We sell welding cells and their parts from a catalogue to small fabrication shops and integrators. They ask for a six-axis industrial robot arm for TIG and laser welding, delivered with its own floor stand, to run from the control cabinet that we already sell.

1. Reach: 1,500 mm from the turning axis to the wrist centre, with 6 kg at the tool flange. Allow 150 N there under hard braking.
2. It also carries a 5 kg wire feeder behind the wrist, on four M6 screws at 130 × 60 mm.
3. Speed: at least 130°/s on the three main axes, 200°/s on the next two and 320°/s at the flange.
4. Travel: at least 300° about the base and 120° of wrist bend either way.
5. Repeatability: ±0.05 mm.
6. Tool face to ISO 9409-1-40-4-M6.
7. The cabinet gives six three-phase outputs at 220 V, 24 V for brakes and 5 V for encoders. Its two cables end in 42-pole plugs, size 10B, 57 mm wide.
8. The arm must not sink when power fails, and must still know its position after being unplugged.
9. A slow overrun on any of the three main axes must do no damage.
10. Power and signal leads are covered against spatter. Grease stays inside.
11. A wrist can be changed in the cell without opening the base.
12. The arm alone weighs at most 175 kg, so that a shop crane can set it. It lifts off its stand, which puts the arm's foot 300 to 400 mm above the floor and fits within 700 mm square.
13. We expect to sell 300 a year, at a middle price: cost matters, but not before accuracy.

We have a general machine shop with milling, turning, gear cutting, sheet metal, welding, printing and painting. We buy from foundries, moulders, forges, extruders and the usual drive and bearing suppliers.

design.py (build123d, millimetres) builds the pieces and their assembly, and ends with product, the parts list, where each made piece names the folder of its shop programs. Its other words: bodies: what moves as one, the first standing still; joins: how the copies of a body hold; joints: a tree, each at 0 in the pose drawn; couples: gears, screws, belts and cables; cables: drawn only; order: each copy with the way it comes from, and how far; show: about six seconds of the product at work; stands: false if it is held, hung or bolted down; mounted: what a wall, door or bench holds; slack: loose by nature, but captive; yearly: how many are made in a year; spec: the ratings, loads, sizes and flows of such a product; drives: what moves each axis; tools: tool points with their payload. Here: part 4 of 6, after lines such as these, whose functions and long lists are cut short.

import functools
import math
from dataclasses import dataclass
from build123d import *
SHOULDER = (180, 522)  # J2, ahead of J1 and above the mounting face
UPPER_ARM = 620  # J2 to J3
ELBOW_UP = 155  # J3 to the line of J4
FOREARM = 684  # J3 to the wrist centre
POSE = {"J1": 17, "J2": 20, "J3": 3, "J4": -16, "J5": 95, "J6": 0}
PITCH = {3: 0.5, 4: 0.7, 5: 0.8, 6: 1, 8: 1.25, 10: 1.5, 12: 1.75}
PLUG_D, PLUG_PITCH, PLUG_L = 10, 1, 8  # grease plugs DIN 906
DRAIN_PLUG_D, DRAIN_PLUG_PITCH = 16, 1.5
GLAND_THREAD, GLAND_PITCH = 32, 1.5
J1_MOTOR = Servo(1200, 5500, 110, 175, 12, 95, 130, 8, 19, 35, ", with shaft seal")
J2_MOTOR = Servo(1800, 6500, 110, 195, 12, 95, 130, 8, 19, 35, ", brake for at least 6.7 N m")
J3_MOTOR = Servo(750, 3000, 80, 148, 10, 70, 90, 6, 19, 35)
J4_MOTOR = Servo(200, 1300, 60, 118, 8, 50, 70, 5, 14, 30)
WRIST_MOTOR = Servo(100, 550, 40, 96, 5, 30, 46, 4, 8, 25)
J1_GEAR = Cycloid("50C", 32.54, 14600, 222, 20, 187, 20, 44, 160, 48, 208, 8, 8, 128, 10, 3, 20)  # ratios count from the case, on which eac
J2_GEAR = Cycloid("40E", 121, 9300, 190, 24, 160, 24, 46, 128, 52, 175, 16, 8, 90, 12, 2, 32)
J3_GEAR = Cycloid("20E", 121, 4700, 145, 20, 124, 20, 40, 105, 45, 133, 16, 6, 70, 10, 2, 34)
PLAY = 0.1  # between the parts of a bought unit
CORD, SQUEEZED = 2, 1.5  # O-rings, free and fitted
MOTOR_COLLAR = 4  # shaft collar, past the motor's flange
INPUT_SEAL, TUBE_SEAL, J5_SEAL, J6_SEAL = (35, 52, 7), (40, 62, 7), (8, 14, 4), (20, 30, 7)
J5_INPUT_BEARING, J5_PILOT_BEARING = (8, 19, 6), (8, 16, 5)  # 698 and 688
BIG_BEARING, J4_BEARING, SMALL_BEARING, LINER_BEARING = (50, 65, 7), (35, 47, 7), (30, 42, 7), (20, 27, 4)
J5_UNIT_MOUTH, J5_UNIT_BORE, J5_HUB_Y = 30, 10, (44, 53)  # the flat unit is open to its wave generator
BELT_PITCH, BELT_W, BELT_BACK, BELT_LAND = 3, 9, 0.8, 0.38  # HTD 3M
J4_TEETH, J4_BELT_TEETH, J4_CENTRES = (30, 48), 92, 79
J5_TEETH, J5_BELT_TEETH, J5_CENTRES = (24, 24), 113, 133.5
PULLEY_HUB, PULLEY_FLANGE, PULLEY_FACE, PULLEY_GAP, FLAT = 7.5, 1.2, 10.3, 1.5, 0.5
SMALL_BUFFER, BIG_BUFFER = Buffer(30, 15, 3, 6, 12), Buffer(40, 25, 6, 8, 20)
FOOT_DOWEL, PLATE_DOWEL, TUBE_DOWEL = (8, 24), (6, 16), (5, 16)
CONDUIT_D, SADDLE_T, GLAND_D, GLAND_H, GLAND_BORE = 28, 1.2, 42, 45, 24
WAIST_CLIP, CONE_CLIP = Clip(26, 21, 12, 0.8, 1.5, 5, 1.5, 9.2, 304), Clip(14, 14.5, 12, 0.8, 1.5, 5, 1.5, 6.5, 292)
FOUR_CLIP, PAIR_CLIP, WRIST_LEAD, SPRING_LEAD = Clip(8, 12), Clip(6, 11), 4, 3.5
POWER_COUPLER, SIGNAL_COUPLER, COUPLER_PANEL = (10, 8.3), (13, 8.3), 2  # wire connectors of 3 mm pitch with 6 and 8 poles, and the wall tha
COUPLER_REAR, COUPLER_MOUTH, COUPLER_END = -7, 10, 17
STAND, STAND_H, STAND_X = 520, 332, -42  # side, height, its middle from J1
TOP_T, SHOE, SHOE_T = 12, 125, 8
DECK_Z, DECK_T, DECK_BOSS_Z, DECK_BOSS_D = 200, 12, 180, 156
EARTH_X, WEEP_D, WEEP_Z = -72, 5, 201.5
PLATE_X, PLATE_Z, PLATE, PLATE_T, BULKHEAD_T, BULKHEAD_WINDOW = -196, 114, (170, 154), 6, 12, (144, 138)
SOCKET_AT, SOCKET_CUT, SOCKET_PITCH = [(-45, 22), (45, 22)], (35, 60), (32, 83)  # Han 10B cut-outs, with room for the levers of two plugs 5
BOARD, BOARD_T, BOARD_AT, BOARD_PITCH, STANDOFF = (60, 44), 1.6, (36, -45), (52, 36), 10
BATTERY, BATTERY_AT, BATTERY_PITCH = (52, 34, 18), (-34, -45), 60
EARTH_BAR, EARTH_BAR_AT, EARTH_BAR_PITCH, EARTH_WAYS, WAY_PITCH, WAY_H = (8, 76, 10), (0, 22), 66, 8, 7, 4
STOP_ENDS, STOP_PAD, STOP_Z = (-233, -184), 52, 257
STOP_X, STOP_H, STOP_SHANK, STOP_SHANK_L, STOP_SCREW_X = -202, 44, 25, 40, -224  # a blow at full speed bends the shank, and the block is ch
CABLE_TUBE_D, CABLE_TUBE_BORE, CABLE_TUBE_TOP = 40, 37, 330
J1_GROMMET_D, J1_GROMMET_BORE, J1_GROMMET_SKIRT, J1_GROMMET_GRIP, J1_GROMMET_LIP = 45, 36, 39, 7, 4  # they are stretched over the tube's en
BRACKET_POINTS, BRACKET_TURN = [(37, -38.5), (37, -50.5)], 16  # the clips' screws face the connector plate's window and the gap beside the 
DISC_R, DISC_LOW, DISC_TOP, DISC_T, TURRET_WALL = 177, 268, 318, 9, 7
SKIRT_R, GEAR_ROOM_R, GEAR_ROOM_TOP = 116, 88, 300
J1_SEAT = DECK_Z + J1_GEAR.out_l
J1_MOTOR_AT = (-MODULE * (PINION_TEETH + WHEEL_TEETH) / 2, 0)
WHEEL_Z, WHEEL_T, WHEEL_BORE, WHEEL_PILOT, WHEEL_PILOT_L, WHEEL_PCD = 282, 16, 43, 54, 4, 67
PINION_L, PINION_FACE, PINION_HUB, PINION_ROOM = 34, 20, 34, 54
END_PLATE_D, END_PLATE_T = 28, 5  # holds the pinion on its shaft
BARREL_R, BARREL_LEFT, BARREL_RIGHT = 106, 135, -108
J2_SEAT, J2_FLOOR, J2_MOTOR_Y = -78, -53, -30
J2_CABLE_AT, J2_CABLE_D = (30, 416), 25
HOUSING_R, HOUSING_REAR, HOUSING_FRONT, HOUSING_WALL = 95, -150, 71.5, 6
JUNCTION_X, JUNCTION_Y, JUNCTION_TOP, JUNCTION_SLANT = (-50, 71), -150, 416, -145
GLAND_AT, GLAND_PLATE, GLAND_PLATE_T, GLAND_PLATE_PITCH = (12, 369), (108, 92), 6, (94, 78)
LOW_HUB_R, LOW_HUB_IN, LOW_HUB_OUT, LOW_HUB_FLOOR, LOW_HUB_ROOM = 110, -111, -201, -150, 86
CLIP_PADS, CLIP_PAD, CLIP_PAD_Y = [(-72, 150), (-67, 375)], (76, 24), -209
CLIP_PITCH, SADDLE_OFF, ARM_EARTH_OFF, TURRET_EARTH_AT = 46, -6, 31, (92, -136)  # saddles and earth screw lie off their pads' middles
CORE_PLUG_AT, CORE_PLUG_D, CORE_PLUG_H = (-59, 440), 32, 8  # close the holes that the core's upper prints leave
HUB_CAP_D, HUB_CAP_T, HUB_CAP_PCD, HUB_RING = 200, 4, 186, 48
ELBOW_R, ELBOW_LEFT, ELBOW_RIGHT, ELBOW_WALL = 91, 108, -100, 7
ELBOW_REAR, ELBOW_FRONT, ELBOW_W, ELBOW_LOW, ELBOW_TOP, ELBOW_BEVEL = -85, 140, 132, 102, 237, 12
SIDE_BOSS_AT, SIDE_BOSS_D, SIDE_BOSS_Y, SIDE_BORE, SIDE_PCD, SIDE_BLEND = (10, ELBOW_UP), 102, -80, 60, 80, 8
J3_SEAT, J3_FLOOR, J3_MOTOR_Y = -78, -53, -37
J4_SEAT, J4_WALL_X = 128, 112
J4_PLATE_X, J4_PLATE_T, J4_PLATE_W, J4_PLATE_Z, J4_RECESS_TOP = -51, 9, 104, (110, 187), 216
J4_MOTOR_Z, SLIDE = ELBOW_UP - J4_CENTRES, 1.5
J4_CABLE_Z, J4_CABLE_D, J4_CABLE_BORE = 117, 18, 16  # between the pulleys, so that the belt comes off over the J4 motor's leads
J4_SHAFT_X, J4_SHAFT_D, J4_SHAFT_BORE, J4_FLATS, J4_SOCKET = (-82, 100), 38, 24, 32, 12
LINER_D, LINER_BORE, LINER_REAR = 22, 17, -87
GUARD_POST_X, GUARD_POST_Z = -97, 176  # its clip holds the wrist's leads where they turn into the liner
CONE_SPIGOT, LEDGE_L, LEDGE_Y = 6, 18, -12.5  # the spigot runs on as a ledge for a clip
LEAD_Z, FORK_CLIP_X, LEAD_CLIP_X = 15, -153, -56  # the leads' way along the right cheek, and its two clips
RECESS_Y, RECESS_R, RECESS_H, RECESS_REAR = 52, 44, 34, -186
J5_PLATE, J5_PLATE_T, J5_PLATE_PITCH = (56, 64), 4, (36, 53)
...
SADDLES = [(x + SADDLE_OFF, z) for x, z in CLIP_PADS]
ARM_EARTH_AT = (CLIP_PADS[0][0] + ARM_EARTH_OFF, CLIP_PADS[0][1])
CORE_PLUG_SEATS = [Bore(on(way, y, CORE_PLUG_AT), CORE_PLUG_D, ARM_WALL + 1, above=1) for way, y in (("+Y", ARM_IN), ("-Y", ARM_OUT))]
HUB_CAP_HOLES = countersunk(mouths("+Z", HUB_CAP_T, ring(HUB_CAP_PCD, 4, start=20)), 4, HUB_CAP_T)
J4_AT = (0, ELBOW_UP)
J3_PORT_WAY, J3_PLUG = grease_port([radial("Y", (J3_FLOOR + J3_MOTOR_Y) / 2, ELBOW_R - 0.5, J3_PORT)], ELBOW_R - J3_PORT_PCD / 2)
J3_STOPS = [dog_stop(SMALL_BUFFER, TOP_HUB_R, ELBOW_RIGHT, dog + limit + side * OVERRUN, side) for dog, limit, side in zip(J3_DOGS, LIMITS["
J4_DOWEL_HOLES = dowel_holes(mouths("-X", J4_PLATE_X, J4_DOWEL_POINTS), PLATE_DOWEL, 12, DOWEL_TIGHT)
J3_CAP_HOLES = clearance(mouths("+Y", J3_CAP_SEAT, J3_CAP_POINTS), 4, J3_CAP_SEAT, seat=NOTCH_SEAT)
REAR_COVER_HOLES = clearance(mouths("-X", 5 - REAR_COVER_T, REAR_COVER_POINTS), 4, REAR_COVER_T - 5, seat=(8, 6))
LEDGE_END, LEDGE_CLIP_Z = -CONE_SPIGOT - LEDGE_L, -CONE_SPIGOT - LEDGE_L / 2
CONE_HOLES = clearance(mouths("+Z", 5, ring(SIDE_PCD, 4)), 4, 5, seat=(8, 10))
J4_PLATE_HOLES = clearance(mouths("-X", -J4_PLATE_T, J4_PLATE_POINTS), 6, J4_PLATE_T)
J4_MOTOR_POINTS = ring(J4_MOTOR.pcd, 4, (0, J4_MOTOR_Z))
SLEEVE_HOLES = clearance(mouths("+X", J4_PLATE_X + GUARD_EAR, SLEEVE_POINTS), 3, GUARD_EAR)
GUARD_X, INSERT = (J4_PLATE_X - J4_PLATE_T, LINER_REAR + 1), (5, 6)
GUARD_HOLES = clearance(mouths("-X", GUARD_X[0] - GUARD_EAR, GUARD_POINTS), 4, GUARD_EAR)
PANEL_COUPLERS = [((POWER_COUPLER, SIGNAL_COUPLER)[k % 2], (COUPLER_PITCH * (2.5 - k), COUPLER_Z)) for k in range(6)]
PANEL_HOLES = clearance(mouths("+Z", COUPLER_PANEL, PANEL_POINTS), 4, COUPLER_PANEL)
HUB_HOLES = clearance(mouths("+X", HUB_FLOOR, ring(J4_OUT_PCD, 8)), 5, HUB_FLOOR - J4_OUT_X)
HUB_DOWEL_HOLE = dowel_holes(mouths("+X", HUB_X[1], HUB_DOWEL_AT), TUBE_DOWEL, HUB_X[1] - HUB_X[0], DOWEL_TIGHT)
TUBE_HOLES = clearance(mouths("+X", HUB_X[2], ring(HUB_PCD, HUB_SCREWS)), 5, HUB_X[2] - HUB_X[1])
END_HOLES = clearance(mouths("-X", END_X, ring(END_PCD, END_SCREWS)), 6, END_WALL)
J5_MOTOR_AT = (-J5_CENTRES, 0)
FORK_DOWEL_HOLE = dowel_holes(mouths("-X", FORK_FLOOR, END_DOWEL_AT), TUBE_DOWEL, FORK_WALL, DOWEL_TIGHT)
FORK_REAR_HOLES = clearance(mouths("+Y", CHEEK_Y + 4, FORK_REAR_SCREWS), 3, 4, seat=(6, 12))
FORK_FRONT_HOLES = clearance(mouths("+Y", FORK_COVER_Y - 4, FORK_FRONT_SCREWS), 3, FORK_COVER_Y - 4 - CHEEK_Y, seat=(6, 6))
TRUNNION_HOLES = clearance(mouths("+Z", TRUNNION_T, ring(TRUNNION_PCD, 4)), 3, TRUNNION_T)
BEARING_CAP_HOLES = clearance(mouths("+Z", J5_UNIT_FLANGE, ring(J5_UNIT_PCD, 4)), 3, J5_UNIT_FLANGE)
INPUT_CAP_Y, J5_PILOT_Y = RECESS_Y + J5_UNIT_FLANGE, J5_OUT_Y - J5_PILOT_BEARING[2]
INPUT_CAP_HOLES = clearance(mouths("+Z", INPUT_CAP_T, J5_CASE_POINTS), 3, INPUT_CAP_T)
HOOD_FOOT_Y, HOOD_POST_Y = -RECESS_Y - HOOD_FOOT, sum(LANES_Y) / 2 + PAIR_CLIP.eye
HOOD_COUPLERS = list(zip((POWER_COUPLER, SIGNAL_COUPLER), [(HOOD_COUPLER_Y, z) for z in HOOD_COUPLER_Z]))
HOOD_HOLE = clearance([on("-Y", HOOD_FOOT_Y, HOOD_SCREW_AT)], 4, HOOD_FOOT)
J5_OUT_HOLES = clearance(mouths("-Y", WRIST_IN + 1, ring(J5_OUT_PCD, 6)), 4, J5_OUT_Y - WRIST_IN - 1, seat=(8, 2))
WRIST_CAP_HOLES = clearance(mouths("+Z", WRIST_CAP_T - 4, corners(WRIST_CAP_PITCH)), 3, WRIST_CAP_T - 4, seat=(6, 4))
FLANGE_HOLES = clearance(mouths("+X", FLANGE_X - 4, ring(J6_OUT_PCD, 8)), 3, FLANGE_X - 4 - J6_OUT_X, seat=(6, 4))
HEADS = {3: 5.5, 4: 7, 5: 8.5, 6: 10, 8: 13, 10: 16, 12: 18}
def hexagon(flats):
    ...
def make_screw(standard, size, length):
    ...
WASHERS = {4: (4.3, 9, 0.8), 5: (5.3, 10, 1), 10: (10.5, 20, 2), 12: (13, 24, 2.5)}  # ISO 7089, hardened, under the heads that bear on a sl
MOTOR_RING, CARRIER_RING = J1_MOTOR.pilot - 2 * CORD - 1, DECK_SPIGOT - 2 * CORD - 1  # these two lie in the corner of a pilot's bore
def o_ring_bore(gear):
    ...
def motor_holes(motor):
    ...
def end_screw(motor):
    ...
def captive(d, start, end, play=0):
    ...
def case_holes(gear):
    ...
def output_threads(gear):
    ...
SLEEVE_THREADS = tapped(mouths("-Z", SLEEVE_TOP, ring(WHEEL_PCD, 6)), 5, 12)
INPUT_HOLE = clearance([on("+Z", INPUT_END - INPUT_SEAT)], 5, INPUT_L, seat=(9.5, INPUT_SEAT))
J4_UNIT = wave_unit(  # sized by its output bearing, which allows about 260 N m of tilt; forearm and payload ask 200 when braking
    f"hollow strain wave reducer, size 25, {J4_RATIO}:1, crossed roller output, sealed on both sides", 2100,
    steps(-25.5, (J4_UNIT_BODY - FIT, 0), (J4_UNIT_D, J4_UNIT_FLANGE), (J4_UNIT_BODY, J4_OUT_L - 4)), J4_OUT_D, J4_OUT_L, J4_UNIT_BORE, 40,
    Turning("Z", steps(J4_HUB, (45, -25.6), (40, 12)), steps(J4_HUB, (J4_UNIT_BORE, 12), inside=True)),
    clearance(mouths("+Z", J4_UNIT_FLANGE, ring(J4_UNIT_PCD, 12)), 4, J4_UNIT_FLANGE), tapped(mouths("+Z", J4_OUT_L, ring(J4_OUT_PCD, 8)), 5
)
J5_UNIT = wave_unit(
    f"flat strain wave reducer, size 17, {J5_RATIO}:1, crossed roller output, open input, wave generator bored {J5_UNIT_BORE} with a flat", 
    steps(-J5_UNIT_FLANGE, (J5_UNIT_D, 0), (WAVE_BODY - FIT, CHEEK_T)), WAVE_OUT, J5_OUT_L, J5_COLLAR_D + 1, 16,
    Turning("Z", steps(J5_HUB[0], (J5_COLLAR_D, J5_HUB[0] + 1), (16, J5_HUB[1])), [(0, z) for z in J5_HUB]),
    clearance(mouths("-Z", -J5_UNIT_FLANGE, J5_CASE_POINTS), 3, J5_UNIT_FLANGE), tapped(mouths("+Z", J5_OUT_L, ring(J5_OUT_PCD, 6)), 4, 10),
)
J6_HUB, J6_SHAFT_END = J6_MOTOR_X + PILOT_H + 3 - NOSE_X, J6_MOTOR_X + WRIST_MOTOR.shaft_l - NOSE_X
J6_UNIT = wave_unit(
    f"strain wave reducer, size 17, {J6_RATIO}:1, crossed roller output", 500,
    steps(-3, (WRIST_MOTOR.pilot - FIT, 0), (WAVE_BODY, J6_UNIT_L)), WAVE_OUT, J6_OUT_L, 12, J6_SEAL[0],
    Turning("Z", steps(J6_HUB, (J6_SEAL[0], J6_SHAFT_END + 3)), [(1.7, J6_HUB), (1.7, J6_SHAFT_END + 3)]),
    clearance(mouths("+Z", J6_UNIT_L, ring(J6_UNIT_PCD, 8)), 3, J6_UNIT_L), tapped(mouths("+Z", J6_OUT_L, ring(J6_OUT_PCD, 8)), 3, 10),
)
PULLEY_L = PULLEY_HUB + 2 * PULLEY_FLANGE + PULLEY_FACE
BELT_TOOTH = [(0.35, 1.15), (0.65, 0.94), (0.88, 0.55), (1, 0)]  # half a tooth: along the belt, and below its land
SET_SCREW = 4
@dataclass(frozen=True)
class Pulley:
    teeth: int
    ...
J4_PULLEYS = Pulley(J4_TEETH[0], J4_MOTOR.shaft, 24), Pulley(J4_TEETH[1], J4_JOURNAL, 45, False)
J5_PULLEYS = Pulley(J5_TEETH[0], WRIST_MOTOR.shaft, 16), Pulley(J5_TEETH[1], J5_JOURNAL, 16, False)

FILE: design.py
@functools.cache
def make_pulley(pulley):
    rim, flange = pulley.r - BELT_LAND, PULLEY_FLANGE * pulley.flanged
    gap = outline((rim + 0.3, 1.05), (rim - 1.28, 0.92, 0.85), (rim - 1.28, -0.92, 0.85), (rim + 0.3, -1.05))
    with BuildPart() as wheel:
        rod("Z", 0, PULLEY_HUB, pulley.hub)
        for z in (PULLEY_HUB, PULLEY_L - PULLEY_FLANGE) * pulley.flanged:
            rod("Z", z, z + PULLEY_FLANGE, 2 * rim + 4)
        with BuildSketch(Plane.XY.offset(PULLEY_HUB + flange)):
            Circle(rim)
            with PolarLocations(0, pulley.teeth):
                add(gap, mode=CUT)
        extrude(amount=PULLEY_L - PULLEY_HUB - 2 * flange)
        bore(Bore(on("-Z", 0), pulley.bore, PULLEY_L, 0.3))
        drill(tapped(pulley.set_screws, SET_SCREW, (pulley.hub - pulley.bore) / 2 + 1, blind=False))
    return wheel.part


@functools.cache
def make_set_screws(pulley):
    length = (pulley.hub - pulley.bore) / 2
    with BuildPart() as screw:
        turned("Z", [(0, -length), *steps(-length, (SET_SCREW, -0.5)), (0, -0.5)])
        prism("Z", 0, -2, hexagon(2), mode=CUT)
    with BuildPart() as pair:
        add([mouth.offset(-deeper).location * screw.part for mouth, deeper in zip(pulley.set_screws, (FLAT, 0))])
    return pair.part


@dataclass(frozen=True)
class Belt:
    """A belt round a pulley at the origin and one further along x."""

    first: Pulley
    second: Pulley
    centres: float
    teeth: int

    @property
    def lean(self):
        return math.asin((self.first.r - self.second.r) / self.centres)

    @property
    def run(self):
        return self.centres * math.cos(self.lean)

    @property
    def step(self):
        return (2 * self.run + self.first.r * (math.pi + 2 * self.lean) + self.second.r * (math.pi - 2 * self.lean)) / self.teeth

    @property
    def phases(self):
        """How far each pulley is turned, so that its grooves take the teeth."""
        ahead = (self.step / 2 - self.run) % self.step
        return [90 - math.degrees(self.lean - turn) for turn in (self.step / 2 / self.first.r, -ahead / self.second.r)]

    def point(self, s, h):
        """The point s along the pitch line, clockwise from the top of the first pulley, and h outside it."""
        r1, r2, a, wrap = self.first.r, self.second.r, self.lean, self.second.r * (math.pi - 2 * self.lean)
        if s < self.run:
            return (r1 + h) * math.sin(a) + s * math.cos(a), (r1 + h) * math.cos(a) - s * math.sin(a)
        if (s := s - self.run) < wrap:
            return polar(2 * (r2 + h), [90 - math.degrees(a + s / r2)], (self.centres, 0))[0]
        if (s := s - wrap) < self.run:
            return self.centres + (r2 + h) * math.sin(a) - s * math.cos(a), -(r2 + h) * math.cos(a) - s * math.sin(a)
        return polar(2 * (r1 + h), [math.degrees(a - (s - self.run) / r1) - 90])[0]


J4_BELT = Belt(*J4_PULLEYS, J4_CENTRES, J4_BELT_TEETH)
J5_BELT = Belt(*J5_PULLEYS, J5_CENTRES, J5_BELT_TEETH)


def make_belt(belt):
    """The pulleys' hubs end on z = 0."""
    tooth = [(-u, depth) for u, depth in BELT_TOOTH[::-1]] + BELT_TOOTH
    inside = [belt.point((k + 0.5) * belt.step + u, -BELT_LAND - depth) for k in range(belt.teeth) for u, depth in tooth]
    back = drop((0, 0), belt.first.r + BELT_BACK, (belt.centres, 0), belt.second.r + BELT_BACK)
    low = PULLEY_HUB + PULLEY_FLANGE + (PULLEY_FACE - BELT_W) / 2
    with BuildPart() as loop:
        prism("Z", low, low + BELT_W, Face(back.outer_wire(), [Wire.make_polygon(inside)]))
    return loop.part


# ------------------------------------------------------------------ bought: fittings and electrics
GLAND_L, GLAND_FLATS, GLAND_HEX, EAR = 6, 46, 7, 4
SWIVEL_L, SWIVEL_JOURNAL, LOCKNUT = 12, 12, (36, 4)
SOCKET_FLANGE, SOCKET_H, INSERT_H, BATTERY_EAR = (43, 93), 27, 16, 2.5


def make_buffer(size):
    with BuildPart() as buffer:
        turned("Z", [(0, 0), (size.d / 2, 0), (size.d / 2, size.h, 2), (0, size.h)])
        drill(clearance([on("+Z", size.foot)], size.screw, size.foot, seat=(HEADS[size.screw] + 1, size.h)))
    return buffer.part


@dataclass(frozen=True)
class Grommet:
    """A long grommet: a flange on z = 0, a barb `grip` below it, and perhaps a tail above."""

    hole: float
    bore: float
    grip: float
    tail: float = 2


J2_GROMMET = Grommet(J2_CABLE_D, 20, 21)
J4_GROMMET = Grommet(J4_CABLE_D, J4_CABLE_BORE, J4_PLATE_T, GUARD_X[0] - LINER_REAR)


def make_grommet(size):
    r, tip = size.hole / 2 + 0.1, -size.grip - 2.5
    outside = [(r - 0.3, tip), (r + 0.5, -size.grip), (r, -size.grip), (r, 0), (r + 2, 0), (r + 2, 2), *[(r, 2), (r, size.tail)] * (size.tail > 2)]
    with BuildPart() as grommet:
        lathe(Turning("Z", outside, steps(tip, (size.bore, size.tail), inside=True)))
    return grommet.part


def make_j1_grommet():
    """The tube ends on z = 0; the round lip keeps the cables off the steel."""
    outer, skirt, lip = J1_GROMMET_D / 2, J1_GROMMET_SKIRT / 2, J1_GROMMET_BORE / 2
    with BuildPart() as grommet:
        turned("Z", [(outer, -J1_GROMMET_GRIP), (outer, J1_GROMMET_LIP, 1), (lip, J1_GROMMET_LIP, 3), (lip, 0, 0.5), (skirt, 0), (skirt, 1 - J1_GROMMET_GRIP), (skirt + 1, -J1_GROMMET_GRIP)])
    return grommet.part


TAG_T, TAG_BARREL, TAG_END = 0.8, 4, 11.3  # ring terminals of the earth leads


def make_earth_terminal():
    with BuildPart() as terminal:
        rod("Z", 0, TAG_T, 9.5)
        prism("Z", 0, TAG_T, oblong(0, 7, -1.7, 1.7))
        rod("Z", 0, TAG_T, 5.3, mode=CUT)
        rod("X", 6.5, TAG_END, TAG_BARREL, (0, TAG_BARREL / 2))
        rod("X", 7.1, TAG_END, TAG_BARREL - 2 * TAG_T, (0, TAG_BARREL / 2), CUT)
    return terminal.part


def make_gland():
    """The conduit stops on a shoulder at z = 0."""
    with BuildPart() as gland:
        turned("Z", [(0, -GLAND_L), *steps(-GLAND_L, (GLAND_THREAD, 0))[:2], (GLAND_THREAD / 2, 0), (GLAND_D / 2, 0), (GLAND_D / 2, GLAND_H, 3), (0, GLAND_H)])
        prism("Z", 0, GLAND_HEX, hexagon(GLAND_FLATS))
        rod("Z", -GLAND_L, 0, GLAND_BORE, mode=CUT)
        rod("Z", 0, GLAND_H, CONDUIT_D + 0.4, mode=CUT)
    return gland.part


SWIVEL_SEAT = GLAND_HEX + SWIVEL_JOURNAL + 3


def make_swivel_stem():
    """The part of the turret's gland that is screwed into the gland plate."""
    lands = steps(-SWIVEL_L, (GLAND_THREAD, 0))[:2] + [(GLAND_THREAD / 2, GLAND_HEX)] + captive(GLAND_THREAD, GLAND_HEX, GLAND_HEX + SWIVEL_JOURNAL)[1:]
    with BuildPart() as stem:
        turned("Z", [(0, -SWIVEL_L), *lands, (0, GLAND_HEX + SWIVEL_JOURNAL)])
        prism("Z", 0, GLAND_HEX, hexagon(GLAND_FLATS))
        rod("Z", -SWIVEL_L, GLAND_H, GLAND_BORE, mode=CUT)
    return stem.part


def make_swivel_sleeve():
    """It turns on the stem with the conduit, so that J2 bends the conduit and doesn't wring it."""
    low, end = GLAND_HEX + PLAY, GLAND_HEX + SWIVEL_JOURNAL + PLAY
    inside = [*captive(GLAND_THREAD, GLAND_HEX, GLAND_HEX + SWIVEL_JOURNAL, PLAY)[1:-1], ((GLAND_THREAD + PLAY) / 2, end), (GLAND_BORE / 2, end), (GLAND_BORE / 2, SWIVEL_SEAT)]
    with BuildPart() as sleeve:
        lathe(Turning("Z", [(GLAND_D / 2, low), (GLAND_D / 2, GLAND_H, 3)], [((GLAND_THREAD + PLAY) / 2, low), *inside, (CONDUIT_D / 2 + 0.2, SWIVEL_SEAT), (CONDUIT_D / 2 + 0.2, GLAND_H)]))
    return sleeve.part


LOCKNUT_THREAD = Holes([on("+Z", LOCKNUT[1])], GLAND_THREAD, LOCKNUT[1], GLAND_PITCH)


def make_locknut():
    with BuildPart() as nut:
        prism("Z", 0, LOCKNUT[1], hexagon(LOCKNUT[0]))
        drill(LOCKNUT_THREAD)
    return nut.part


@functools.cache
def make_clip(clip):
    """The leads run along y, above x = 0; the screw stands at +x."""
    r, bend, leg, end = clip.eye - clip.t / 2, clip.bend + clip.t / 2, clip.legs - clip.t / 2, clip.reach + clip.width / 2
    fall = math.degrees(math.asin((clip.eye - leg - bend) / (r + bend)))
    knee = (r + bend) * math.cos(math.radians(fall))
    with BuildPart() as band:
        with BuildLine(Plane.XZ) as path:
            Line((end, clip.t / 2), (0, clip.t / 2))
            CenterArc((0, clip.eye), r, -90, -270 - fall)
            CenterArc((knee, leg + bend), bend, 180 - fall, 90 + fall)
            Line((knee, leg), (end, leg))
        with BuildSketch(Plane(origin=(end, 0, clip.t / 2), x_dir=(0, 1, 0), z_dir=(-1, 0, 0))):
            Rectangle(clip.width, clip.t)
        sweep(path=path.line)
        rod("Z", 0, clip.legs, clip.screw + (0.3 if clip.liner else 0.4), (clip.reach, 0), CUT)
        fillet(band.edges().filter_by(Axis.Z).group_by(Axis.X)[-1], 0.4 * clip.width)
    return band.part


@functools.cache
def make_clip_liner(clip):
    """A rubber channel that grips the band's edges."""
    with BuildPart() as liner:
        with BuildSketch(Plane.YZ) as channel:
            add(oblong(-clip.width / 2 - 1.2, clip.width / 2 + 1.2, -0.8, clip.t + clip.liner))
            add(panel((clip.width + 0.1, clip.t + 0.1), (0, clip.t / 2)), mode=CUT)
            add(panel((clip.width - 4, 1.2), (0, -0.5)), mode=CUT)
        extrude(amount=clip.run)
        revolve(channel.sketch, axis=Axis((0, 0, clip.eye), (0, 1, 0)), revolution_arc=clip.arc)
        split(bisect_by=Plane.XY)
    return liner.part


def coupler_nose(size, play=0):
    """What a plug puts into its socket; a cut corner keys it."""
    (u, v), key = (size[0] / 2 - 1 + play, size[1] / 2 - 1 + play), 2
    return outline((-u, -v), (u - key, -v), (u, key - v), (u, v), (-u, v))


@functools.cache
def make_coupler_socket(size):
    """It snaps through a wall that lies on z = 0, and has the contacts that stay live."""
    half, barb = size[1] / 2, COUPLER_PANEL + PLAY
    with BuildPart() as socket:
        prism("Z", COUPLER_REAR, COUPLER_MOUTH, panel(size))
        prism("Z", -1.5, 0, panel((size[0], size[1] + 2.5)))
        for s in (1, -1):
            prism("X", -2, 2, outline((s * half, barb), (s * (half + 0.6), barb), (s * half, barb + 2.5)))
        prism("Z", 1, COUPLER_MOUTH, coupler_nose(size, PLAY), mode=CUT)
    return socket.part


@functools.cache
def make_coupler_plug(size):
    half = size[1] / 2
    with BuildPart() as plug:
        prism("Z", COUPLER_MOUTH, COUPLER_END, panel(size))
        prism("Z", 2, COUPLER_MOUTH, coupler_nose(size))
        prism("Z", COUPLER_MOUTH + 1, COUPLER_MOUTH + 2.5, oblong(-2, 2, half, half + 1))  # the thumb latch rocks on this
        prism("Z", COUPLER_MOUTH - 4.5, COUPLER_END - 1, oblong(-2, 2, half + 1, half + 2))
    return plug.part


SADDLE_R = CONDUIT_D / 2 - 0.2  # grips the conduit
SADDLE_HOLES = clearance(mouths("+Z", SADDLE_T, polar(CLIP_PITCH, (0, 180))), 6, SADDLE_T)


def make_saddle():
    """The conduit runs along y."""
    r, end = SADDLE_R, CLIP_PITCH / 2 + 7
    with BuildPart() as saddle:
        prism("Y", -8, 8, oblong(-end, end, 0, SADDLE_T))
        prism("Y", -8, 8, outline((-r - SADDLE_T, 0), (r + SADDLE_T, 0), (r + SADDLE_T, 2 * r + SADDLE_T, r + 1), (-r - SADDLE_T, 2 * r + SADDLE_T, r + 1)))
        prism("Y", -8, 8, outline((-r, 0), (r, 0), (r, 2 * r, r - 0.2), (-r, 2 * r, r - 0.2)), mode=CUT)
        drill(SADDLE_HOLES)
    return saddle.part


SOCKET_HOLES = clearance(mouths("+Z", EAR, corners(SOCKET_PITCH)), 4, EAR)


def make_socket(pins):
    """The power comes in on pins, so that the cabinet's cable, which stays live, ends in a finger-safe insert."""
    collar = (SOCKET_FLANGE[0], SOCKET_CUT[1] + 13)
    with BuildPart() as socket:
        prism("Z", 0, EAR, panel(SOCKET_FLANGE, r=4))
        prism("Z", EAR, SOCKET_H, panel(collar, r=5))
        prism("Z", 0, -PLATE_T - INSERT_H, panel((SOCKET_CUT[0] - 1, SOCKET_CUT[1] - 2), r=4))
        prism("Z", SOCKET_H - 10, SOCKET_H, panel(SOCKET_CUT, r=3), mode=CUT)
        if not pins:
            prism("Z", SOCKET_H - 10, SOCKET_H, panel((SOCKET_CUT[0] - 10, SOCKET_CUT[1] - 10), r=2))
        with BuildSketch(Plane.XY.offset(SOCKET_H - (10 if pins else 8))), GridLocations(3.8, 6.5, 6, 7):
            Circle(0.8 if pins else 1.1)
        extrude(amount=8, mode=Mode.ADD if pins else CUT)
        for v in (-14, 14):  # pins for the plug's locking lever
            rod("X", -collar[0] / 2 - 4, collar[0] / 2 + 4, 6, (v, 14))
        drill(SOCKET_HOLES)
    return socket.part


BATTERY_HOLES = clearance(mouths("+Z", BATTERY_EAR, BATTERY_POINTS), 3, BATTERY_EAR)


def make_battery():
    with BuildPart() as pack:
        prism("Z", 0, BATTERY_EAR, panel((BATTERY_PITCH + 8, 12), r=3))
        prism("Z", 0, BATTERY[2], panel(BATTERY[:2], r=3))
        fillet(pack.faces().sort_by(Axis.Z)[-1].edges(), 2)
        drill(BATTERY_HOLES)
    return pack.part


EARTH_BAR_HOLES = clearance(mouths("+Z", EARTH_BAR[2], polar(EARTH_BAR_PITCH, (90, 270))), 4, EARTH_BAR[2])
WAYS = [WAY_PITCH * (k - (EARTH_WAYS - 1) / 2) for k in range(EARTH_WAYS)]


def make_earth_bar():
    width, _, height = EARTH_BAR
    with BuildPart() as bar:
        prism("Z", 0, height, panel(EARTH_BAR[:2]))
        for y in WAYS:  # each way has a slotted screw
            rod("X", -width / 2, width / 2, 4.5, (y, WAY_H), CUT)
            rod("Z", height, height + 3, 5.5, (0, y))
            prism("Z", height + 2, height + 3, panel((6, 1), (0, y)), mode=CUT)
        drill(EARTH_BAR_HOLES)
    return bar.part


def standoff_thread(size):
    return Holes([on("+Z", STANDOFF)], size, 2 * size, PITCH[size])


def make_standoff(size):
    with BuildPart() as standoff:
        prism("Z", 0, STANDOFF, hexagon(HEADS[size]))
        rod("Z", -2 * size, 0, size)
        drill(standoff_thread(size))
    return standoff.part


def make_insert():
    with BuildPart() as insert:
        rod("Z", -INSERT[1], 0, INSERT[0])
        rod("Z", -INSERT[1], 0, FOUR_CLIP.screw, mode=CUT)
    return insert.part


# ------------------------------------------------------------------ where things stand
def seat(frame, way, level, at=(0, 0), turn=0):
    return frame * on(way, level, at).location * Rot(0, 0, turn)


FLOOR = Pos(STAND_X, 0, 0)
SIDES = [FLOOR * Rot(0, 0, 90 * k) for k in range(4)]
TOP = FLOOR * Pos(0, 0, STAND_H - TOP_T)
BASE = Pos(0, 0, STAND_H) * Rot(0, 0, 180)
TURRET = BASE * Rot(0, 0, POSE["J1"])
ARM = TURRET * Pos(SHOULDER[0], 0, SHOULDER[1]) * Rot(0, POSE["J2"], 0)
ELBOW = ARM * Pos(0, 0, UPPER_ARM) * Rot(0, POSE["J3"], 0)
ROLL = ELBOW * Pos(0, 0, ELBOW_UP) * Rot(POSE["J4"], 0, 0)
FORK = ROLL * Pos(FOREARM, 0, 0)
WRIST = FORK * Rot(0, POSE["J5"], 0)
TOOL = WRIST * Rot(POSE["J6"], 0, 0)

AT_PLATE = seat(BASE, "-X", PLATE_X, (0, PLATE_Z), 180)
AT_SOCKETS = [seat(AT_PLATE, "+Z", PLATE_T, at) for at in SOCKET_AT]
AT_BOARD, AT_BATTERY = seat(AT_PLATE, "-Z", -STANDOFF, BOARD_AT), seat(AT_PLATE, "-Z", 0, BATTERY_AT)
AT_STOP, AT_CABLE_TUBE = BASE * Pos(STOP_X, 0, STOP_Z), BASE * Pos(0, 0, DECK_BOSS_Z)
AT_J1_CASE, AT_WHEEL = seat(TURRET, "-Z", J1_SEAT), TURRET * Pos(0, 0, WHEEL_Z)
AT_J1_BEARING = TURRET * Pos(0, 0, GEAR_ROOM_TOP)
AT_J1_MOTOR = seat(TURRET, "-Z", DISC_TOP, J1_MOTOR_AT)
AT_END_PLATE = AT_J1_MOTOR * Pos(0, 0, MOTOR_COLLAR + PINION_L)
AT_LID, AT_GLAND_PLATE = TURRET * RIM, seat(TURRET, "-Y", JUNCTION_Y, GLAND_AT)
AT_J2_CASE, AT_J2_MOTOR = seat(TURRET, "-Y", J2_SEAT, SHOULDER), seat(TURRET, "-Y", J2_MOTOR_Y, SHOULDER, -90)
AT_J2_COVER = TURRET * Pos(SHOULDER[0], BARREL_LEFT, SHOULDER[1])
AT_HUB_CAP = seat(ARM, "-Y", LOW_HUB_OUT + HUB_CAP_T)
AT_SADDLES = [seat(ARM, "-Y", CLIP_PAD_Y, at) for at in SADDLES]
AT_J3_CASE, AT_J3_MOTOR = seat(ELBOW, "-Y", J3_SEAT), seat(ELBOW, "-Y", J3_MOTOR_Y)
AT_J3_CAP, AT_REAR_COVER = ELBOW * Pos(0, ELBOW_LEFT, 0), ELBOW * Pos(ELBOW_REAR, 0, 0)
AT_CONE = seat(ELBOW, "-Y", SIDE_BOSS_Y, SIDE_BOSS_AT)
AT_J4_PLATE, AT_J4_BEARING = ELBOW * Pos(J4_PLATE_X, 0, 0), seat(ELBOW, "-X", J4_PLATE_X, J4_AT)
AT_J4_MOTOR, AT_J4_CASE = seat(ELBOW, "-X", J4_PLATE_X, (0, J4_MOTOR_Z), -90), seat(ELBOW, "+X", J4_SEAT, J4_AT)
AT_J4_BELT = AT_J4_MOTOR * Pos(0, 0, J4_PLATE_T + PULLEY_GAP)
AT_J4_SHAFT = ELBOW * Pos(0, 0, ELBOW_UP) * Rot(-90 - J4_BELT.phases[1], 0, 0)
AT_J5_MOTOR, AT_J5_CASE = seat(FORK, "+Y", RECESS_Y, J5_MOTOR_AT), seat(FORK, "-Y", RECESS_Y)
AT_J5_BELT = seat(FORK, "+Y", J5_PULLEY_Y, J5_MOTOR_AT)
AT_J5_BEARING, AT_BEARING_CAP = seat(FORK, "-Y", -J5_BEARING_Y), seat(FORK, "-Y", -RECESS_Y)
AT_FORK_COVERS = [FORK, FORK * Rot(180, 0, 0)]
AT_TRUNNION, AT_WRIST_CAP = seat(WRIST, "-Y", -WRIST_W / 2), seat(WRIST, "-X", WRIST_REAR)
AT_J6_MOTOR, AT_J6_CASE = [seat(WRIST, "+X", x, turn=-90) for x in (J6_MOTOR_X, NOSE_X)]
AT_J4_PULLEYS, AT_J5_PULLEYS = [[at * Pos(k * belt.centres, 0, 0) * Rot(0, 0, belt.phases[k]) for k in (0, 1)] for at, belt in ((AT_J4_BELT, J4_BELT), (AT_J5_BELT, J5_BELT))]
AT_EARTH, AT_TURRET_EARTH, AT_ARM_EARTH = seat(BASE, "-Z", DECK_BOSS_Z, (EARTH_X, 0), 180), seat(TURRET, "+Z", DISC_TOP, TURRET_EARTH_AT, -90), seat(ARM, "-Y", CLIP_PAD_Y, ARM_EARTH_AT, -90)
AT_J1_GROMMETS = [seat(BASE, "+Z", CABLE_TUBE_TOP), seat(AT_CABLE_TUBE, "-Z", CABLE_TUBE_NOSE)]
AT_J2_GROMMET, AT_J4_GROMMET = seat(TURRET, "-X", HOUSING_FRONT - HOUSING_WALL - 2, J2_CABLE_AT), seat(AT_J4_PLATE, "-X", -J4_PLATE_T, (0, J4_CABLE_Z))

AT_J5_SHAFT, AT_INPUT_CAP = seat(FORK, "+Y", 0, turn=J5_BELT.phases[1] - 90), seat(FORK, "+Y", INPUT_CAP_Y)
AT_J5_REDUCER_PULLEY = AT_J5_PULLEYS[1] * Pos(0, 0, PULLEY_L + PULLEY_HUB) * Rot(180, 0, 0)  # hub outward, so that the belt runs close to the bearing
AT_J5_INPUT_BEARING, AT_J5_PILOT_BEARING = seat(FORK, "+Y", J5_HUB_Y[1]), seat(FORK, "+Y", J5_PILOT_Y)
AT_EARTH_BAR, AT_SWIVEL = seat(AT_PLATE, "-Z", 0, EARTH_BAR_AT), AT_GLAND_PLATE * Pos(0, 0, GLAND_PLATE_T)
AT_BASE_BRACKET, AT_TURRET_BRACKET = seat(BASE, "-Z", DECK_BOSS_Z, turn=-BRACKET_TURN), seat(TURRET, "+Z", DISC_TOP, turn=BRACKET_TURN)
AT_BASE_CLIP, AT_TURRET_CLIP = seat(AT_BASE_BRACKET, "-X", BRACKET_X, BASE_CLIP_AT, 90), seat(AT_TURRET_BRACKET, "-X", BRACKET_X, TURRET_CLIP_AT, 180)
AT_CONE_CLIP, AT_GUARD_CLIP = seat(AT_CONE, "+Y", LEDGE_Y, (0, LEDGE_CLIP_Z)), seat(ELBOW, "-X", GUARD_POST_X, (0, GUARD_POST_Z))
AT_FORK_CLIP, AT_LEAD_CLIP = seat(FORK, "-Y", -RECESS_Y - STANDOFF, (FORK_CLIP_X, LEAD_Z), 90), seat(FORK, "-Y", HOOD_POST_Y, (LEAD_CLIP_X, LEAD_Z), 90)
AT_WRIST_CLIP = seat(WRIST, "-X", WRIST_LUG_X[0], (WRIST_LUG_AT[0], WRIST_LUG_AT[1] - PAIR_CLIP.reach), -90)
AT_PANEL = seat(ELBOW, "-X", J4_PLATE_X, turn=180)
AT_PANEL_COUPLERS = [AT_PANEL * Pos(*at) for _, at in PANEL_COUPLERS]
AT_HOOD_COUPLERS = [seat(FORK, "+X", HOOD_PANEL_X, at, 90) for _, at in HOOD_COUPLERS]
AT_J4_NUTS = [seat(AT_J4_MOTOR * Rot(0, 0, 90 * k), "-Z", -J4_MOTOR.flange, ring(J4_MOTOR.pcd, 4)[0], -90) for k in range(4)]
AT_J4_WASHERS = [seat(AT_J4_PLATE, "-X", -J4_PLATE_T, at) for at in J4_MOTOR_POINTS]
AT_J5_WASHERS = [seat(AT_J5_MOTOR, "+Z", J5_PLATE_T, at) for at in corners(J5_PLATE_PITCH)]
AT_LINER_BEARING = seat(ROLL, "+X", J4_SHAFT_X[0])
SEAL_Z = MOTOR_COLLAR + 0.5


def places(frames, *patterns):
    return [frame * mouth.location for frame in (frames if isinstance(frames, list) else [frames]) for holes in patterns for mouth in holes.mouths]


def on_washers(holes, size):
    return [at * Pos(0, 0, WASHERS[size][2]) for at in places(ARM, holes)]


def raised(frames, height):
    return [at * Pos(0, 0, height) for at in frames]


def on_legs(frame, clip):
    return [frame * Pos(clip.reach, 0, clip.legs)]


AT_J1_BUFFERS, AT_J2_BUFFERS, AT_J3_BUFFERS = places(AT_STOP, J1_BUFFER_THREADS), places(TURRET, J2_BACK_STOP.thread, J2_FRONT_STOP.thread), places(ELBOW, *[stop.thread for stop in J3_STOPS])
AT_DRAIN_PLUGS, AT_TURRET_PLUGS, AT_ELBOW_PLUGS = places(BASE, DRAIN_PLUG), places(TURRET, TURRET_PLUG, J2_PLUGS), places(ELBOW, J3_PLUG)
AT_CORE_PLUGS = [ARM * plug_seat.mouth.location for plug_seat in CORE_PLUG_SEATS]
AT_FOOT_DOWELS, AT_PLATE_DOWELS = raised(places(TOP, TOP_DOWEL_HOLES), -TOP_T), raised(places(ELBOW, J4_DOWEL_HOLES), -PLATE_DOWEL[1] / 2)
LANDS_UP = Rot(0, 0, 90)  # a diamond pin bears square to the line from its round pin or spigot
AT_TUBE_DOWELS = raised([*places(ROLL, HUB_DOWEL_HOLE), places(FORK, FORK_DOWEL_HOLE)[0] * LANDS_UP], -TUBE_DOWEL[1] / 2)


@dataclass(frozen=True)
class Screws:
    body: str
    places: list
    size: int
    length: int
    standard: str = "ISO4762"


SCREWS = {  # all go in with thread locker; it also seals those through the input gears, and those of the J1 motor and of the J3 motor and case
    "Foot screw": Screws("base", places(BASE, FOOT_HOLES), 12, 40),
    "J1 carrier screw": Screws("base", places(BASE, CARRIER_HOLES), 10, 35),
    "Cable tube screw": Screws("base", places(AT_CABLE_TUBE, CABLE_TUBE_HOLES), 5, 16),
    "Stop screw": Screws("base", places(AT_STOP, STOP_HOLE), 6, 40),
    "J1 buffer screw": Screws("base", raised(AT_J1_BUFFERS, SMALL_BUFFER.foot), SMALL_BUFFER.screw, SMALL_BUFFER.screw_l),
    "Connector plate screw": Screws("base", places(AT_PLATE, PLATE_HOLES), 4, 12),
    "Socket screw": Screws("base", places(AT_SOCKETS, SOCKET_HOLES), 4, 10),
    "Board screw": Screws("base", places(AT_BOARD, BOARD_HOLES), 3, 6),
    "Battery screw": Screws("base", places(AT_BATTERY, BATTERY_HOLES), 3, 8),
    "Earth screw": Screws("base", [AT_EARTH * Pos(0, 0, TAG_T)], 5, 8),
    "Earth bar screw": Screws("base", places(AT_EARTH_BAR, EARTH_BAR_HOLES), 4, 16),
    "Base bracket screw": Screws("base", places(AT_BASE_BRACKET, BRACKET_HOLES), 5, 12),
    "Base clip screw": Screws("base", on_legs(AT_BASE_CLIP, WAIST_CLIP), 5, 8),
    "Centre gear screw": Screws("J1 input", places(AT_WHEEL, WHEEL_HOLES), 5, 25, "ISO10642"),
    "Pinion screw": Screws("J1 rotor", [AT_END_PLATE * Pos(0, 0, END_PLATE_T)], 5, 20),
    "J1 case screw": Screws("turret", places(AT_J1_CASE, case_holes(J1_GEAR)), 8, 40),
    "J1 motor screw": Screws("turret", places(AT_J1_MOTOR, motor_holes(J1_MOTOR)), 8, 25),
    "Housing screw": Screws("turret", places(TURRET, HOUSING_HOLES), 8, 20),
    "Lid screw": Screws("turret", places(AT_LID, LID_HOLES), 5, 20),
    "Gland plate screw": Screws("turret", places(AT_GLAND_PLATE, GLAND_PLATE_HOLES), 5, 16),
    "Turret earth screw": Screws("turret", raised([AT_TURRET_EARTH], TAG_T), 5, 8),
    "Turret bracket screw": Screws("turret", places(AT_TURRET_BRACKET, BRACKET_HOLES), 5, 12),
    "Turret clip screw": Screws("turret", on_legs(AT_TURRET_CLIP, WAIST_CLIP), 5, 8),
    "J2 buffer screw": Screws("turret", raised(AT_J2_BUFFERS, BIG_BUFFER.foot), BIG_BUFFER.screw, BIG_BUFFER.screw_l),
    "J2 case screw": Screws("turret", places(AT_J2_CASE, case_holes(J2_GEAR)), 8, 40),
    "J2 motor screw": Screws("turret", places(AT_J2_MOTOR, motor_holes(J2_MOTOR)), 8, 25),
    "J2 cover screw": Screws("turret", places(AT_J2_COVER, J2_COVER_HOLES), 5, 20),
    "J2 gear screw": Screws("J2 rotor", places(AT_J2_MOTOR, INPUT_HOLE), 5, 40),
    "J2 output screw": Screws("upper arm", on_washers(LOW_HUB_HOLES, 12), 12, 35),
    "J3 output screw": Screws("upper arm", on_washers(TOP_HUB_HOLES, 10), 10, 30),
    "Hub cap screw": Screws("upper arm", places(AT_HUB_CAP, HUB_CAP_HOLES), 4, 12, "ISO10642"),
    "Saddle screw": Screws("upper arm", places(AT_SADDLES, SADDLE_HOLES), 6, 10),
    "Arm earth screw": Screws("upper arm", raised([AT_ARM_EARTH], TAG_T), 5, 8),
    "J3 case screw": Screws("elbow", places(AT_J3_CASE, case_holes(J3_GEAR)), 6, 30),
    "J3 motor screw": Screws("elbow", places(AT_J3_MOTOR, motor_holes(J3_MOTOR)), 6, 20),
    "J3 cap screw": Screws("elbow", places(AT_J3_CAP, J3_CAP_HOLES), 4, 16),
    "J3 gear screw": Screws("J3 rotor", places(AT_J3_MOTOR, INPUT_HOLE), 5, 40),
    "Cone screw": Screws("elbow", places(AT_CONE, CONE_HOLES), 4, 12),
    "J3 buffer screw": Screws("elbow", raised(AT_J3_BUFFERS, SMALL_BUFFER.foot), SMALL_BUFFER.screw, SMALL_BUFFER.screw_l),
    "J4 case screw": Screws("elbow", places(AT_J4_CASE, J4_UNIT.case_holes), 4, 16),
    "J4 plate screw": Screws("elbow", places(AT_J4_PLATE, J4_PLATE_HOLES), 6, 20),
    "J4 motor screw": Screws("elbow", raised(AT_J4_WASHERS, WASHERS[5][2]), 5, 25),
    "J4 sleeve screw": Screws("elbow", places(ELBOW, SLEEVE_HOLES), 3, 10),
    "J4 guard screw": Screws("elbow", places(ELBOW, GUARD_HOLES), 4, 10),
    "Plug panel screw": Screws("elbow", places(AT_PANEL, PANEL_HOLES), 4, 10),
    "Cone clip screw": Screws("elbow", on_legs(AT_CONE_CLIP, CONE_CLIP), 5, 10),
    "Guard clip screw": Screws("elbow", on_legs(AT_GUARD_CLIP, FOUR_CLIP), 4, 8),
    "Rear cover screw": Screws("elbow", places(AT_REAR_COVER, REAR_COVER_HOLES), 4, 20),
    "J4 output screw": Screws("forearm", places(ROLL, HUB_HOLES), 5, 20),
    "Tube screw": Screws("forearm", places(ROLL, TUBE_HOLES), 5, 25),
    "Fork screw": Screws("forearm", places(ROLL, END_HOLES), 6, 25),
    "J5 case screw": Screws("forearm", places(AT_INPUT_CAP, INPUT_CAP_HOLES), 3, 20),
    "J5 motor screw": Screws("forearm", places(AT_J5_MOTOR, motor_holes(WRIST_MOTOR)), 4, 10),
    "J5 plate screw": Screws("forearm", raised(AT_J5_WASHERS, WASHERS[4][2]), 4, 12),
    "Bearing cap screw": Screws("forearm", places(AT_BEARING_CAP, BEARING_CAP_HOLES), 3, 16),
    "Spool hood screw": Screws("forearm", places(FORK, HOOD_HOLE), 4, 12),
    "Lead clip screw": Screws("forearm", on_legs(AT_LEAD_CLIP, PAIR_CLIP), 4, 25),
    "Fork clip screw": Screws("forearm", on_legs(AT_FORK_CLIP, FOUR_CLIP), 4, 8),
    "Fork cover rear screw": Screws("forearm", places(AT_FORK_COVERS, FORK_REAR_HOLES), 3, 10),
    "Fork cover screw": Screws("forearm", places(AT_FORK_COVERS, FORK_FRONT_HOLES), 3, 25),
    "J5 output screw": Screws("wrist", places(WRIST, J5_OUT_HOLES), 4, 16),
    "Trunnion screw": Screws("wrist", places(AT_TRUNNION, TRUNNION_HOLES), 3, 10),
    "J6 motor screw": Screws("wrist", places(AT_J6_MOTOR, motor_holes(WRIST_MOTOR)), 4, 12),
    "J6 case screw": Screws("wrist", places(AT_J6_CASE, J6_UNIT.case_holes), 3, 25),
    "Wrist clip screw": Screws("wrist", on_legs(AT_WRIST_CLIP, PAIR_CLIP), 4, 8),
    "Wrist cap screw": Screws("wrist", places(AT_WRIST_CAP, WRIST_CAP_HOLES), 3, 12),
    "J6 shaft screw": Screws("J6 rotor", [AT_J6_CASE * Pos(0, 0, J6_SHAFT_END + 3)], 3, 10),
    "Flange screw": Screws("flange", places(TOOL, FLANGE_HOLES), 3, 16),
}


def screws(name):
    group = SCREWS[name]
    return [at * make_screw(group.standard, group.size, group.length) for at in group.places]


# ------------------------------------------------------------------ parts list
GREEN, WHITE, GREY = "#12d912 paint", "white paint", "light grey paint"
IRON, A356, AL, S235, C45, GEAR_STEEL = "cast iron", "aluminium A356", "aluminium 6061-T6", "mild steel S235", "steel C45", "alloy steel 42CrMo4"
ACETAL, PA12 = "acetal (POM)", "PA12"
# The gears are cut from bar that is sold quenched and tempered, so that no heat follows the hob


def xyz(vector):
    return [round(v, 4) + 0 for v in vector]


def point(frame, at=(0, 0, 0)):
    return xyz((frame * Pos(at)).position)


def heading(frame, way):
    if isinstance(way, str):
        way = Vector(AXES[way[1]][0]) * (1 if way[0] == "+" else -1)
    return xyz(((frame * Pos(way)).position - frame.position).normalized())


def threads(*patterns, male=False):
    return [{"male": male, "d": h.d, "pitch": h.pitch, "from": xyz(m.origin), "to": xyz(m.offset(-h.depth).origin)} for h in patterns for m in h.mouths]


def stud(d, pitch, length):
    return threads(Holes([Plane.XY], d, length, pitch), male=True)


def made(name, material, finish):
    return {name: {"folder": name.lower().replace(" ", "_"), "material": material, "finish": finish}}


def bought(name, what, material, finish, grams, tapped=(), **more):
    return {name: {"bought": what, "material": material, "finish": finish, "grams": round(grams, 1), **({"threads": tapped} if tapped else {}), **more}}


def standard(name, size):
    return {name: {"bought": size}}


def o_ring(name, inside):
    return standard(name, f"ORING {inside:g}x{CORD}")


def servo(joint, motor):
    """The parts that stand, and the rotor."""
    what = f"AC servo motor {motor.frame} frame, 220 V {motor.watts} W 3000 rpm, with 24 V holding brake and 17-bit absolute encoder{motor.extra}"
    fixed = bought(f"{joint} motor stator", what, "steel", "black paint", 0.52 * motor.grams) | bought(f"{joint} motor brake", what, "steel", "dark grey paint", 0.2 * motor.grams)
    return fixed | bought(f"{joint} motor encoder", what, "plastic", "#b02018 plastic", 0.04 * motor.grams), bought(f"{joint} motor rotor", what, "steel", "ground steel", 0.24 * motor.grams, threads(end_screw(motor)))


def cycloid(joint, gear):
    """Case with its O-ring, output and input."""
    what = f"{'hollow ' * (gear is J1_GEAR)}cycloidal reducer {gear.size}, {gear.ratio}:1, with its main bearings"
    inner, tapping = (1600, threads(SLEEVE_THREADS)) if gear is J1_GEAR else (270, ())
    case = bought(f"{joint} reducer case", what, "alloy steel", "blackened steel", 0.45 * (gear.grams - inner)) | o_ring(f"{joint} O-ring", o_ring_bore(gear))
    output = bought(f"{joint} reducer output", what, "alloy steel", "ground steel", 0.55 * (gear.grams - inner), threads(output_threads(gear)))
    return case, output, bought(f"{joint} reducer input", what, "alloy steel", "ground steel", inner, tapping)


def strain_wave(joint, unit):
    """Case, output and input."""
    inner = 0.02 if unit is J5_UNIT else 0.1  # a bare wave generator has no shaft
    case = bought(f"{joint} reducer case", unit.name, "alloy steel", "blackened steel", (0.58 - inner) * unit.grams)
    output = bought(f"{joint} reducer output", unit.name, "alloy steel", "ground steel", 0.42 * unit.grams, threads(unit.output_threads))
    return case, output, bought(f"{joint} reducer input", unit.name, "alloy steel", "ground steel", inner * unit.grams)


def bearing(joint, size, grams, kind="thin section bearing"):
    """Outer ring with the balls, and inner ring."""
    what = "{} {} x {} x {}, radial, sealed".format(kind, *size)
    outer = bought(f"{joint} bearing outer ring", what, "bearing steel", "ground steel", 0.48 * grams) | bought(f"{joint} bearing balls", what, "bearing steel", "brass", 0.12 * grams)
    return outer, bought(f"{joint} bearing inner ring", what, "bearing steel", "ground steel", 0.4 * grams)


def pulley(name, size, grams):
    what = f"toothed pulley 3M for a shaft of {size.bore} with a flat, {size.teeth} teeth, {BELT_W} mm belt"
    holes = tapped(size.set_screws, SET_SCREW, (size.hub - size.bore) / 2)
    return bought(name, what, "aluminium 6061", "aluminium", grams, threads(holes)) | bought(f"{name} set screws", what, "steel 45H", "black steel", 0.6, threads(holes, male=True))


def belt(name, size):
    what = f"timing belt round-tooth {BELT_PITCH} mm, {BELT_W} wide, endless, {BELT_PITCH * size.teeth} long, {size.teeth} teeth"
    return bought(name, what, "rubber", "black rubber", 0.06 * size.teeth, flexible=True)


def lip_seal(name, size):
    return bought(name, "rotary shaft seal {} x {} x {}, type A, nbr".format(*size), "rubber", "black rubber", (size[1] ** 2 - size[0] ** 2) * size[2] / 600)


def grease_plug(name, d=PLUG_D, pitch=PLUG_PITCH, kind="DIN906"):
    return bought(name, f"taper screw plug {kind} M{d}x{pitch}, steel, hexagon socket {d // 2}", S235, "blackened steel", 0.039 * d**2, stud(d, pitch, PLUG_L))


def buffer(joint, size):
    return bought(f"{joint} buffer", f"polyurethane stop buffer {size.d} x {size.h}, 90 Shore A, steel foot with a hole for M{size.screw}", "rubber", "black rubber", size.d**2 * size.h / 600)


def earth_terminal(name):
    return bought(name, "crimp ring terminal M5, bare, 1.5-2.5 mm2", "copper, tinned", "tin", 0.8)


def grommet(name, size):
    return bought(name, f"long polyurethane grommet for a {size.hole} mm hole, bore {size.bore}, grip {size.grip:g}", "rubber", "black rubber", 0.15 * size.hole)


def locating_pin(name, size, head):
    d, length = size
    what = f"hardened and ground locating dowel pin, shank {d} m6 x {length // 2}, {head} head {d} e7 x {length // 2}"
    return bought(name, what, "hardened steel, 60 HRC", "ground steel", d**2 * length / 170)

def standoff(name, size):
    what = f"male-female hexagon standoff M{size} x {STANDOFF} + {2 * size}, {HEADS[size]:g} across flats, brass"
    return bought(name, what, "brass", "brass", 0.235 * size**2, stud(size, PITCH[size], 2 * size) + threads(standoff_thread(size)))


def p_clip(name, clip):
    if not clip.liner:
        return bought(name, f"nylon P-clip {clip.d} mm, {clip.width} wide, M{clip.screw}, black", "PA6", "black plastic", 0.1 * clip.d)
    what = f"long-leg P-clip {clip.d} mm, hole {clip.reach} from the middle, band {clip.width} wide, rubber-lined steel, M{clip.screw}"
    return bought(name, what, "zinc steel", "zinc steel", 2.5 + 0.26 * clip.d) | bought(f"{name} liner", what, "rubber", "black rubber", 0.105 * clip.d, flexible=True)


def couplers(place):
    """Socket and plug, for power and for signals; the earth pole is the first to mate."""
    kinds = {"power": "6 poles 600 V 8 A", "signal": "8 poles 50 V 2 A"}
    what = "latching wire connector pair, 3 mm pitch, {}, keyed and coded, panel snap-in"
    return {name: entry for kind, poles in kinds.items() for half in ("socket", "plug") for name, entry in bought(f"{place} {kind} {half}", what.format(poles), "PA6", "black plastic", 1.5).items()}


SWIVEL = f"swivel conduit gland M32 x 1.5 for {CONDUIT_D} mm conduit, metal thread {SWIVEL_L} long, IP66"
MOTORS = {joint: servo(joint, motor) for joint, motor in zip(POSE, (J1_MOTOR, J2_MOTOR, J3_MOTOR, J4_MOTOR, WRIST_MOTOR, WRIST_MOTOR))}
REDUCERS = {"J1": cycloid("J1", J1_GEAR), "J2": cycloid("J2", J2_GEAR), "J3": cycloid("J3", J3_GEAR), "J4": strain_wave("J4", J4_UNIT), "J5": strain_wave("J5", J5_UNIT), "J6": strain_wave("J6", J6_UNIT)}
BEARINGS = {"J1": bearing("J1", BIG_BEARING, 52), "J4": bearing("J4", J4_BEARING, 29), "J5": bearing("J5", SMALL_BEARING, 25), "Liner": bearing("Liner", LINER_BEARING, 6)}
BEARINGS |= {"J5 input": bearing("J5 input", J5_INPUT_BEARING, 7, "ball bearing 698,"), "J5 pilot": bearing("J5 pilot", J5_PILOT_BEARING, 4, "ball bearing 688,")}
FIXED, MOVING, INPUT = 0, 1, 2
PARTS = {
    "base": [
        *[made(f"Stand {part}", S235, GREY) for part in ("foot", "leg", "rail", "top")],
        made("Base", IRON, GREEN), made("Stop block", S235, GREEN), made("Cable tube", C45, "blackened steel"), made("Connector plate", S235, GREEN), made("Battery board", "FR4", "green"),
        bought("Power socket", "heavy-duty inlet size 10B, male insert, 42 crimp pins 250 V 10 A and earth, bulkhead housing", "aluminium", "grey paint", 190),
        bought("Signal socket", "heavy-duty socket size 10B, 42 crimp poles for signals, coded, bulkhead housing", "aluminium", "grey paint", 190),
        standoff("Standoff", 3), bought("Earth bar", f"brass earth bar {EARTH_BAR[0]} x {EARTH_BAR[2]}, {EARTH_WAYS} screw ways to 6 mm2, two holes for M4", "brass", "brass", 45),
        made("Base bracket", S235, "zinc steel"), p_clip("Base clip", WAIST_CLIP), locating_pin("Foot dowel", FOOT_DOWEL, "round"), locating_pin("Foot diamond pin", FOOT_DOWEL, "diamond"),
        bought("Battery pack", "primary encoder battery pack 3.6 V 5.2 Ah, two ER14505 with fuse and plug", "plastic", "blue plastic", 50),
        earth_terminal("Earth terminal"), buffer("J1", SMALL_BUFFER), grease_plug("Drain plug", DRAIN_PLUG_D, DRAIN_PLUG_PITCH, "short type"),
        grease_plug("Base plug"), REDUCERS["J1"][MOVING], o_ring("Carrier O-ring", CARRIER_RING), o_ring("Cable tube O-ring", CABLE_TUBE_D),
        bought("J1 grommet", f"push-on polyurethane end grommet for a {CABLE_TUBE_D} mm tube, bore {J1_GROMMET_BORE}, grip {J1_GROMMET_GRIP}", "rubber", "black rubber", 5.8),
    ],
    "turret": [
        made("Turret", A356, GREEN), made("J1 motor housing", A356, GREEN), made("J1 motor lid", A356, GREEN), made("Gland plate", S235, GREEN), made("J2 motor cover", A356, GREEN),
        MOTORS["J1"][FIXED], MOTORS["J2"][FIXED], REDUCERS["J1"][FIXED], REDUCERS["J2"][FIXED], BEARINGS["J1"][FIXED],
        lip_seal("J1 shaft seal", TUBE_SEAL), lip_seal("J2 shaft seal", INPUT_SEAL), grease_plug("Turret plug"), buffer("J2", BIG_BUFFER),
        bought("Turret gland", SWIVEL, "brass", GREEN, 85, stud(GLAND_THREAD, GLAND_PITCH, SWIVEL_L)), made("Turret bracket", S235, "zinc steel"), p_clip("Turret clip", WAIST_CLIP),
        bought("Gland locknut", f"nickel-plated brass locknut M{GLAND_THREAD} x {GLAND_PITCH} for a conduit gland", "brass", "nickel", 12, threads(LOCKNUT_THREAD)),
        o_ring("J1 motor O-ring", MOTOR_RING), grommet("J2 grommet", J2_GROMMET), earth_terminal("Turret earth terminal"),
    ],
    "swivel": [bought("Turret gland sleeve", SWIVEL, "PA6", GREEN, 30)],
    "J1 input": [made("Centre gear", GEAR_STEEL, "steel"), REDUCERS["J1"][INPUT], BEARINGS["J1"][MOVING]],
    "J1 rotor": [made("Pinion", GEAR_STEEL, "steel"), MOTORS["J1"][MOVING], made("Pinion end plate", C45, "blackened steel")],
    "J2 rotor": [MOTORS["J2"][MOVING], REDUCERS["J2"][INPUT]],
    "upper arm": [
        made("Upper arm", A356, WHITE), made("Hub cap", "aluminium 5052-H32", WHITE), REDUCERS["J2"][MOVING], REDUCERS["J3"][MOVING], grease_plug("Arm plug"),
        bought("Conduit saddle", f"two-hole saddle for {CONDUIT_D} mm conduit, M6", S235, "zinc steel", 16), earth_terminal("Arm earth terminal"),
        bought("Core plug", f"cup plug DIN 443, {CORE_PLUG_D} mm, aluminium", "aluminium", WHITE, 6),
        o_ring("Hub O-ring", HUB_RING), standard("J2 output washer", "ISO7089 M12"), standard("J3 output washer", "ISO7089 M10"),
    ],
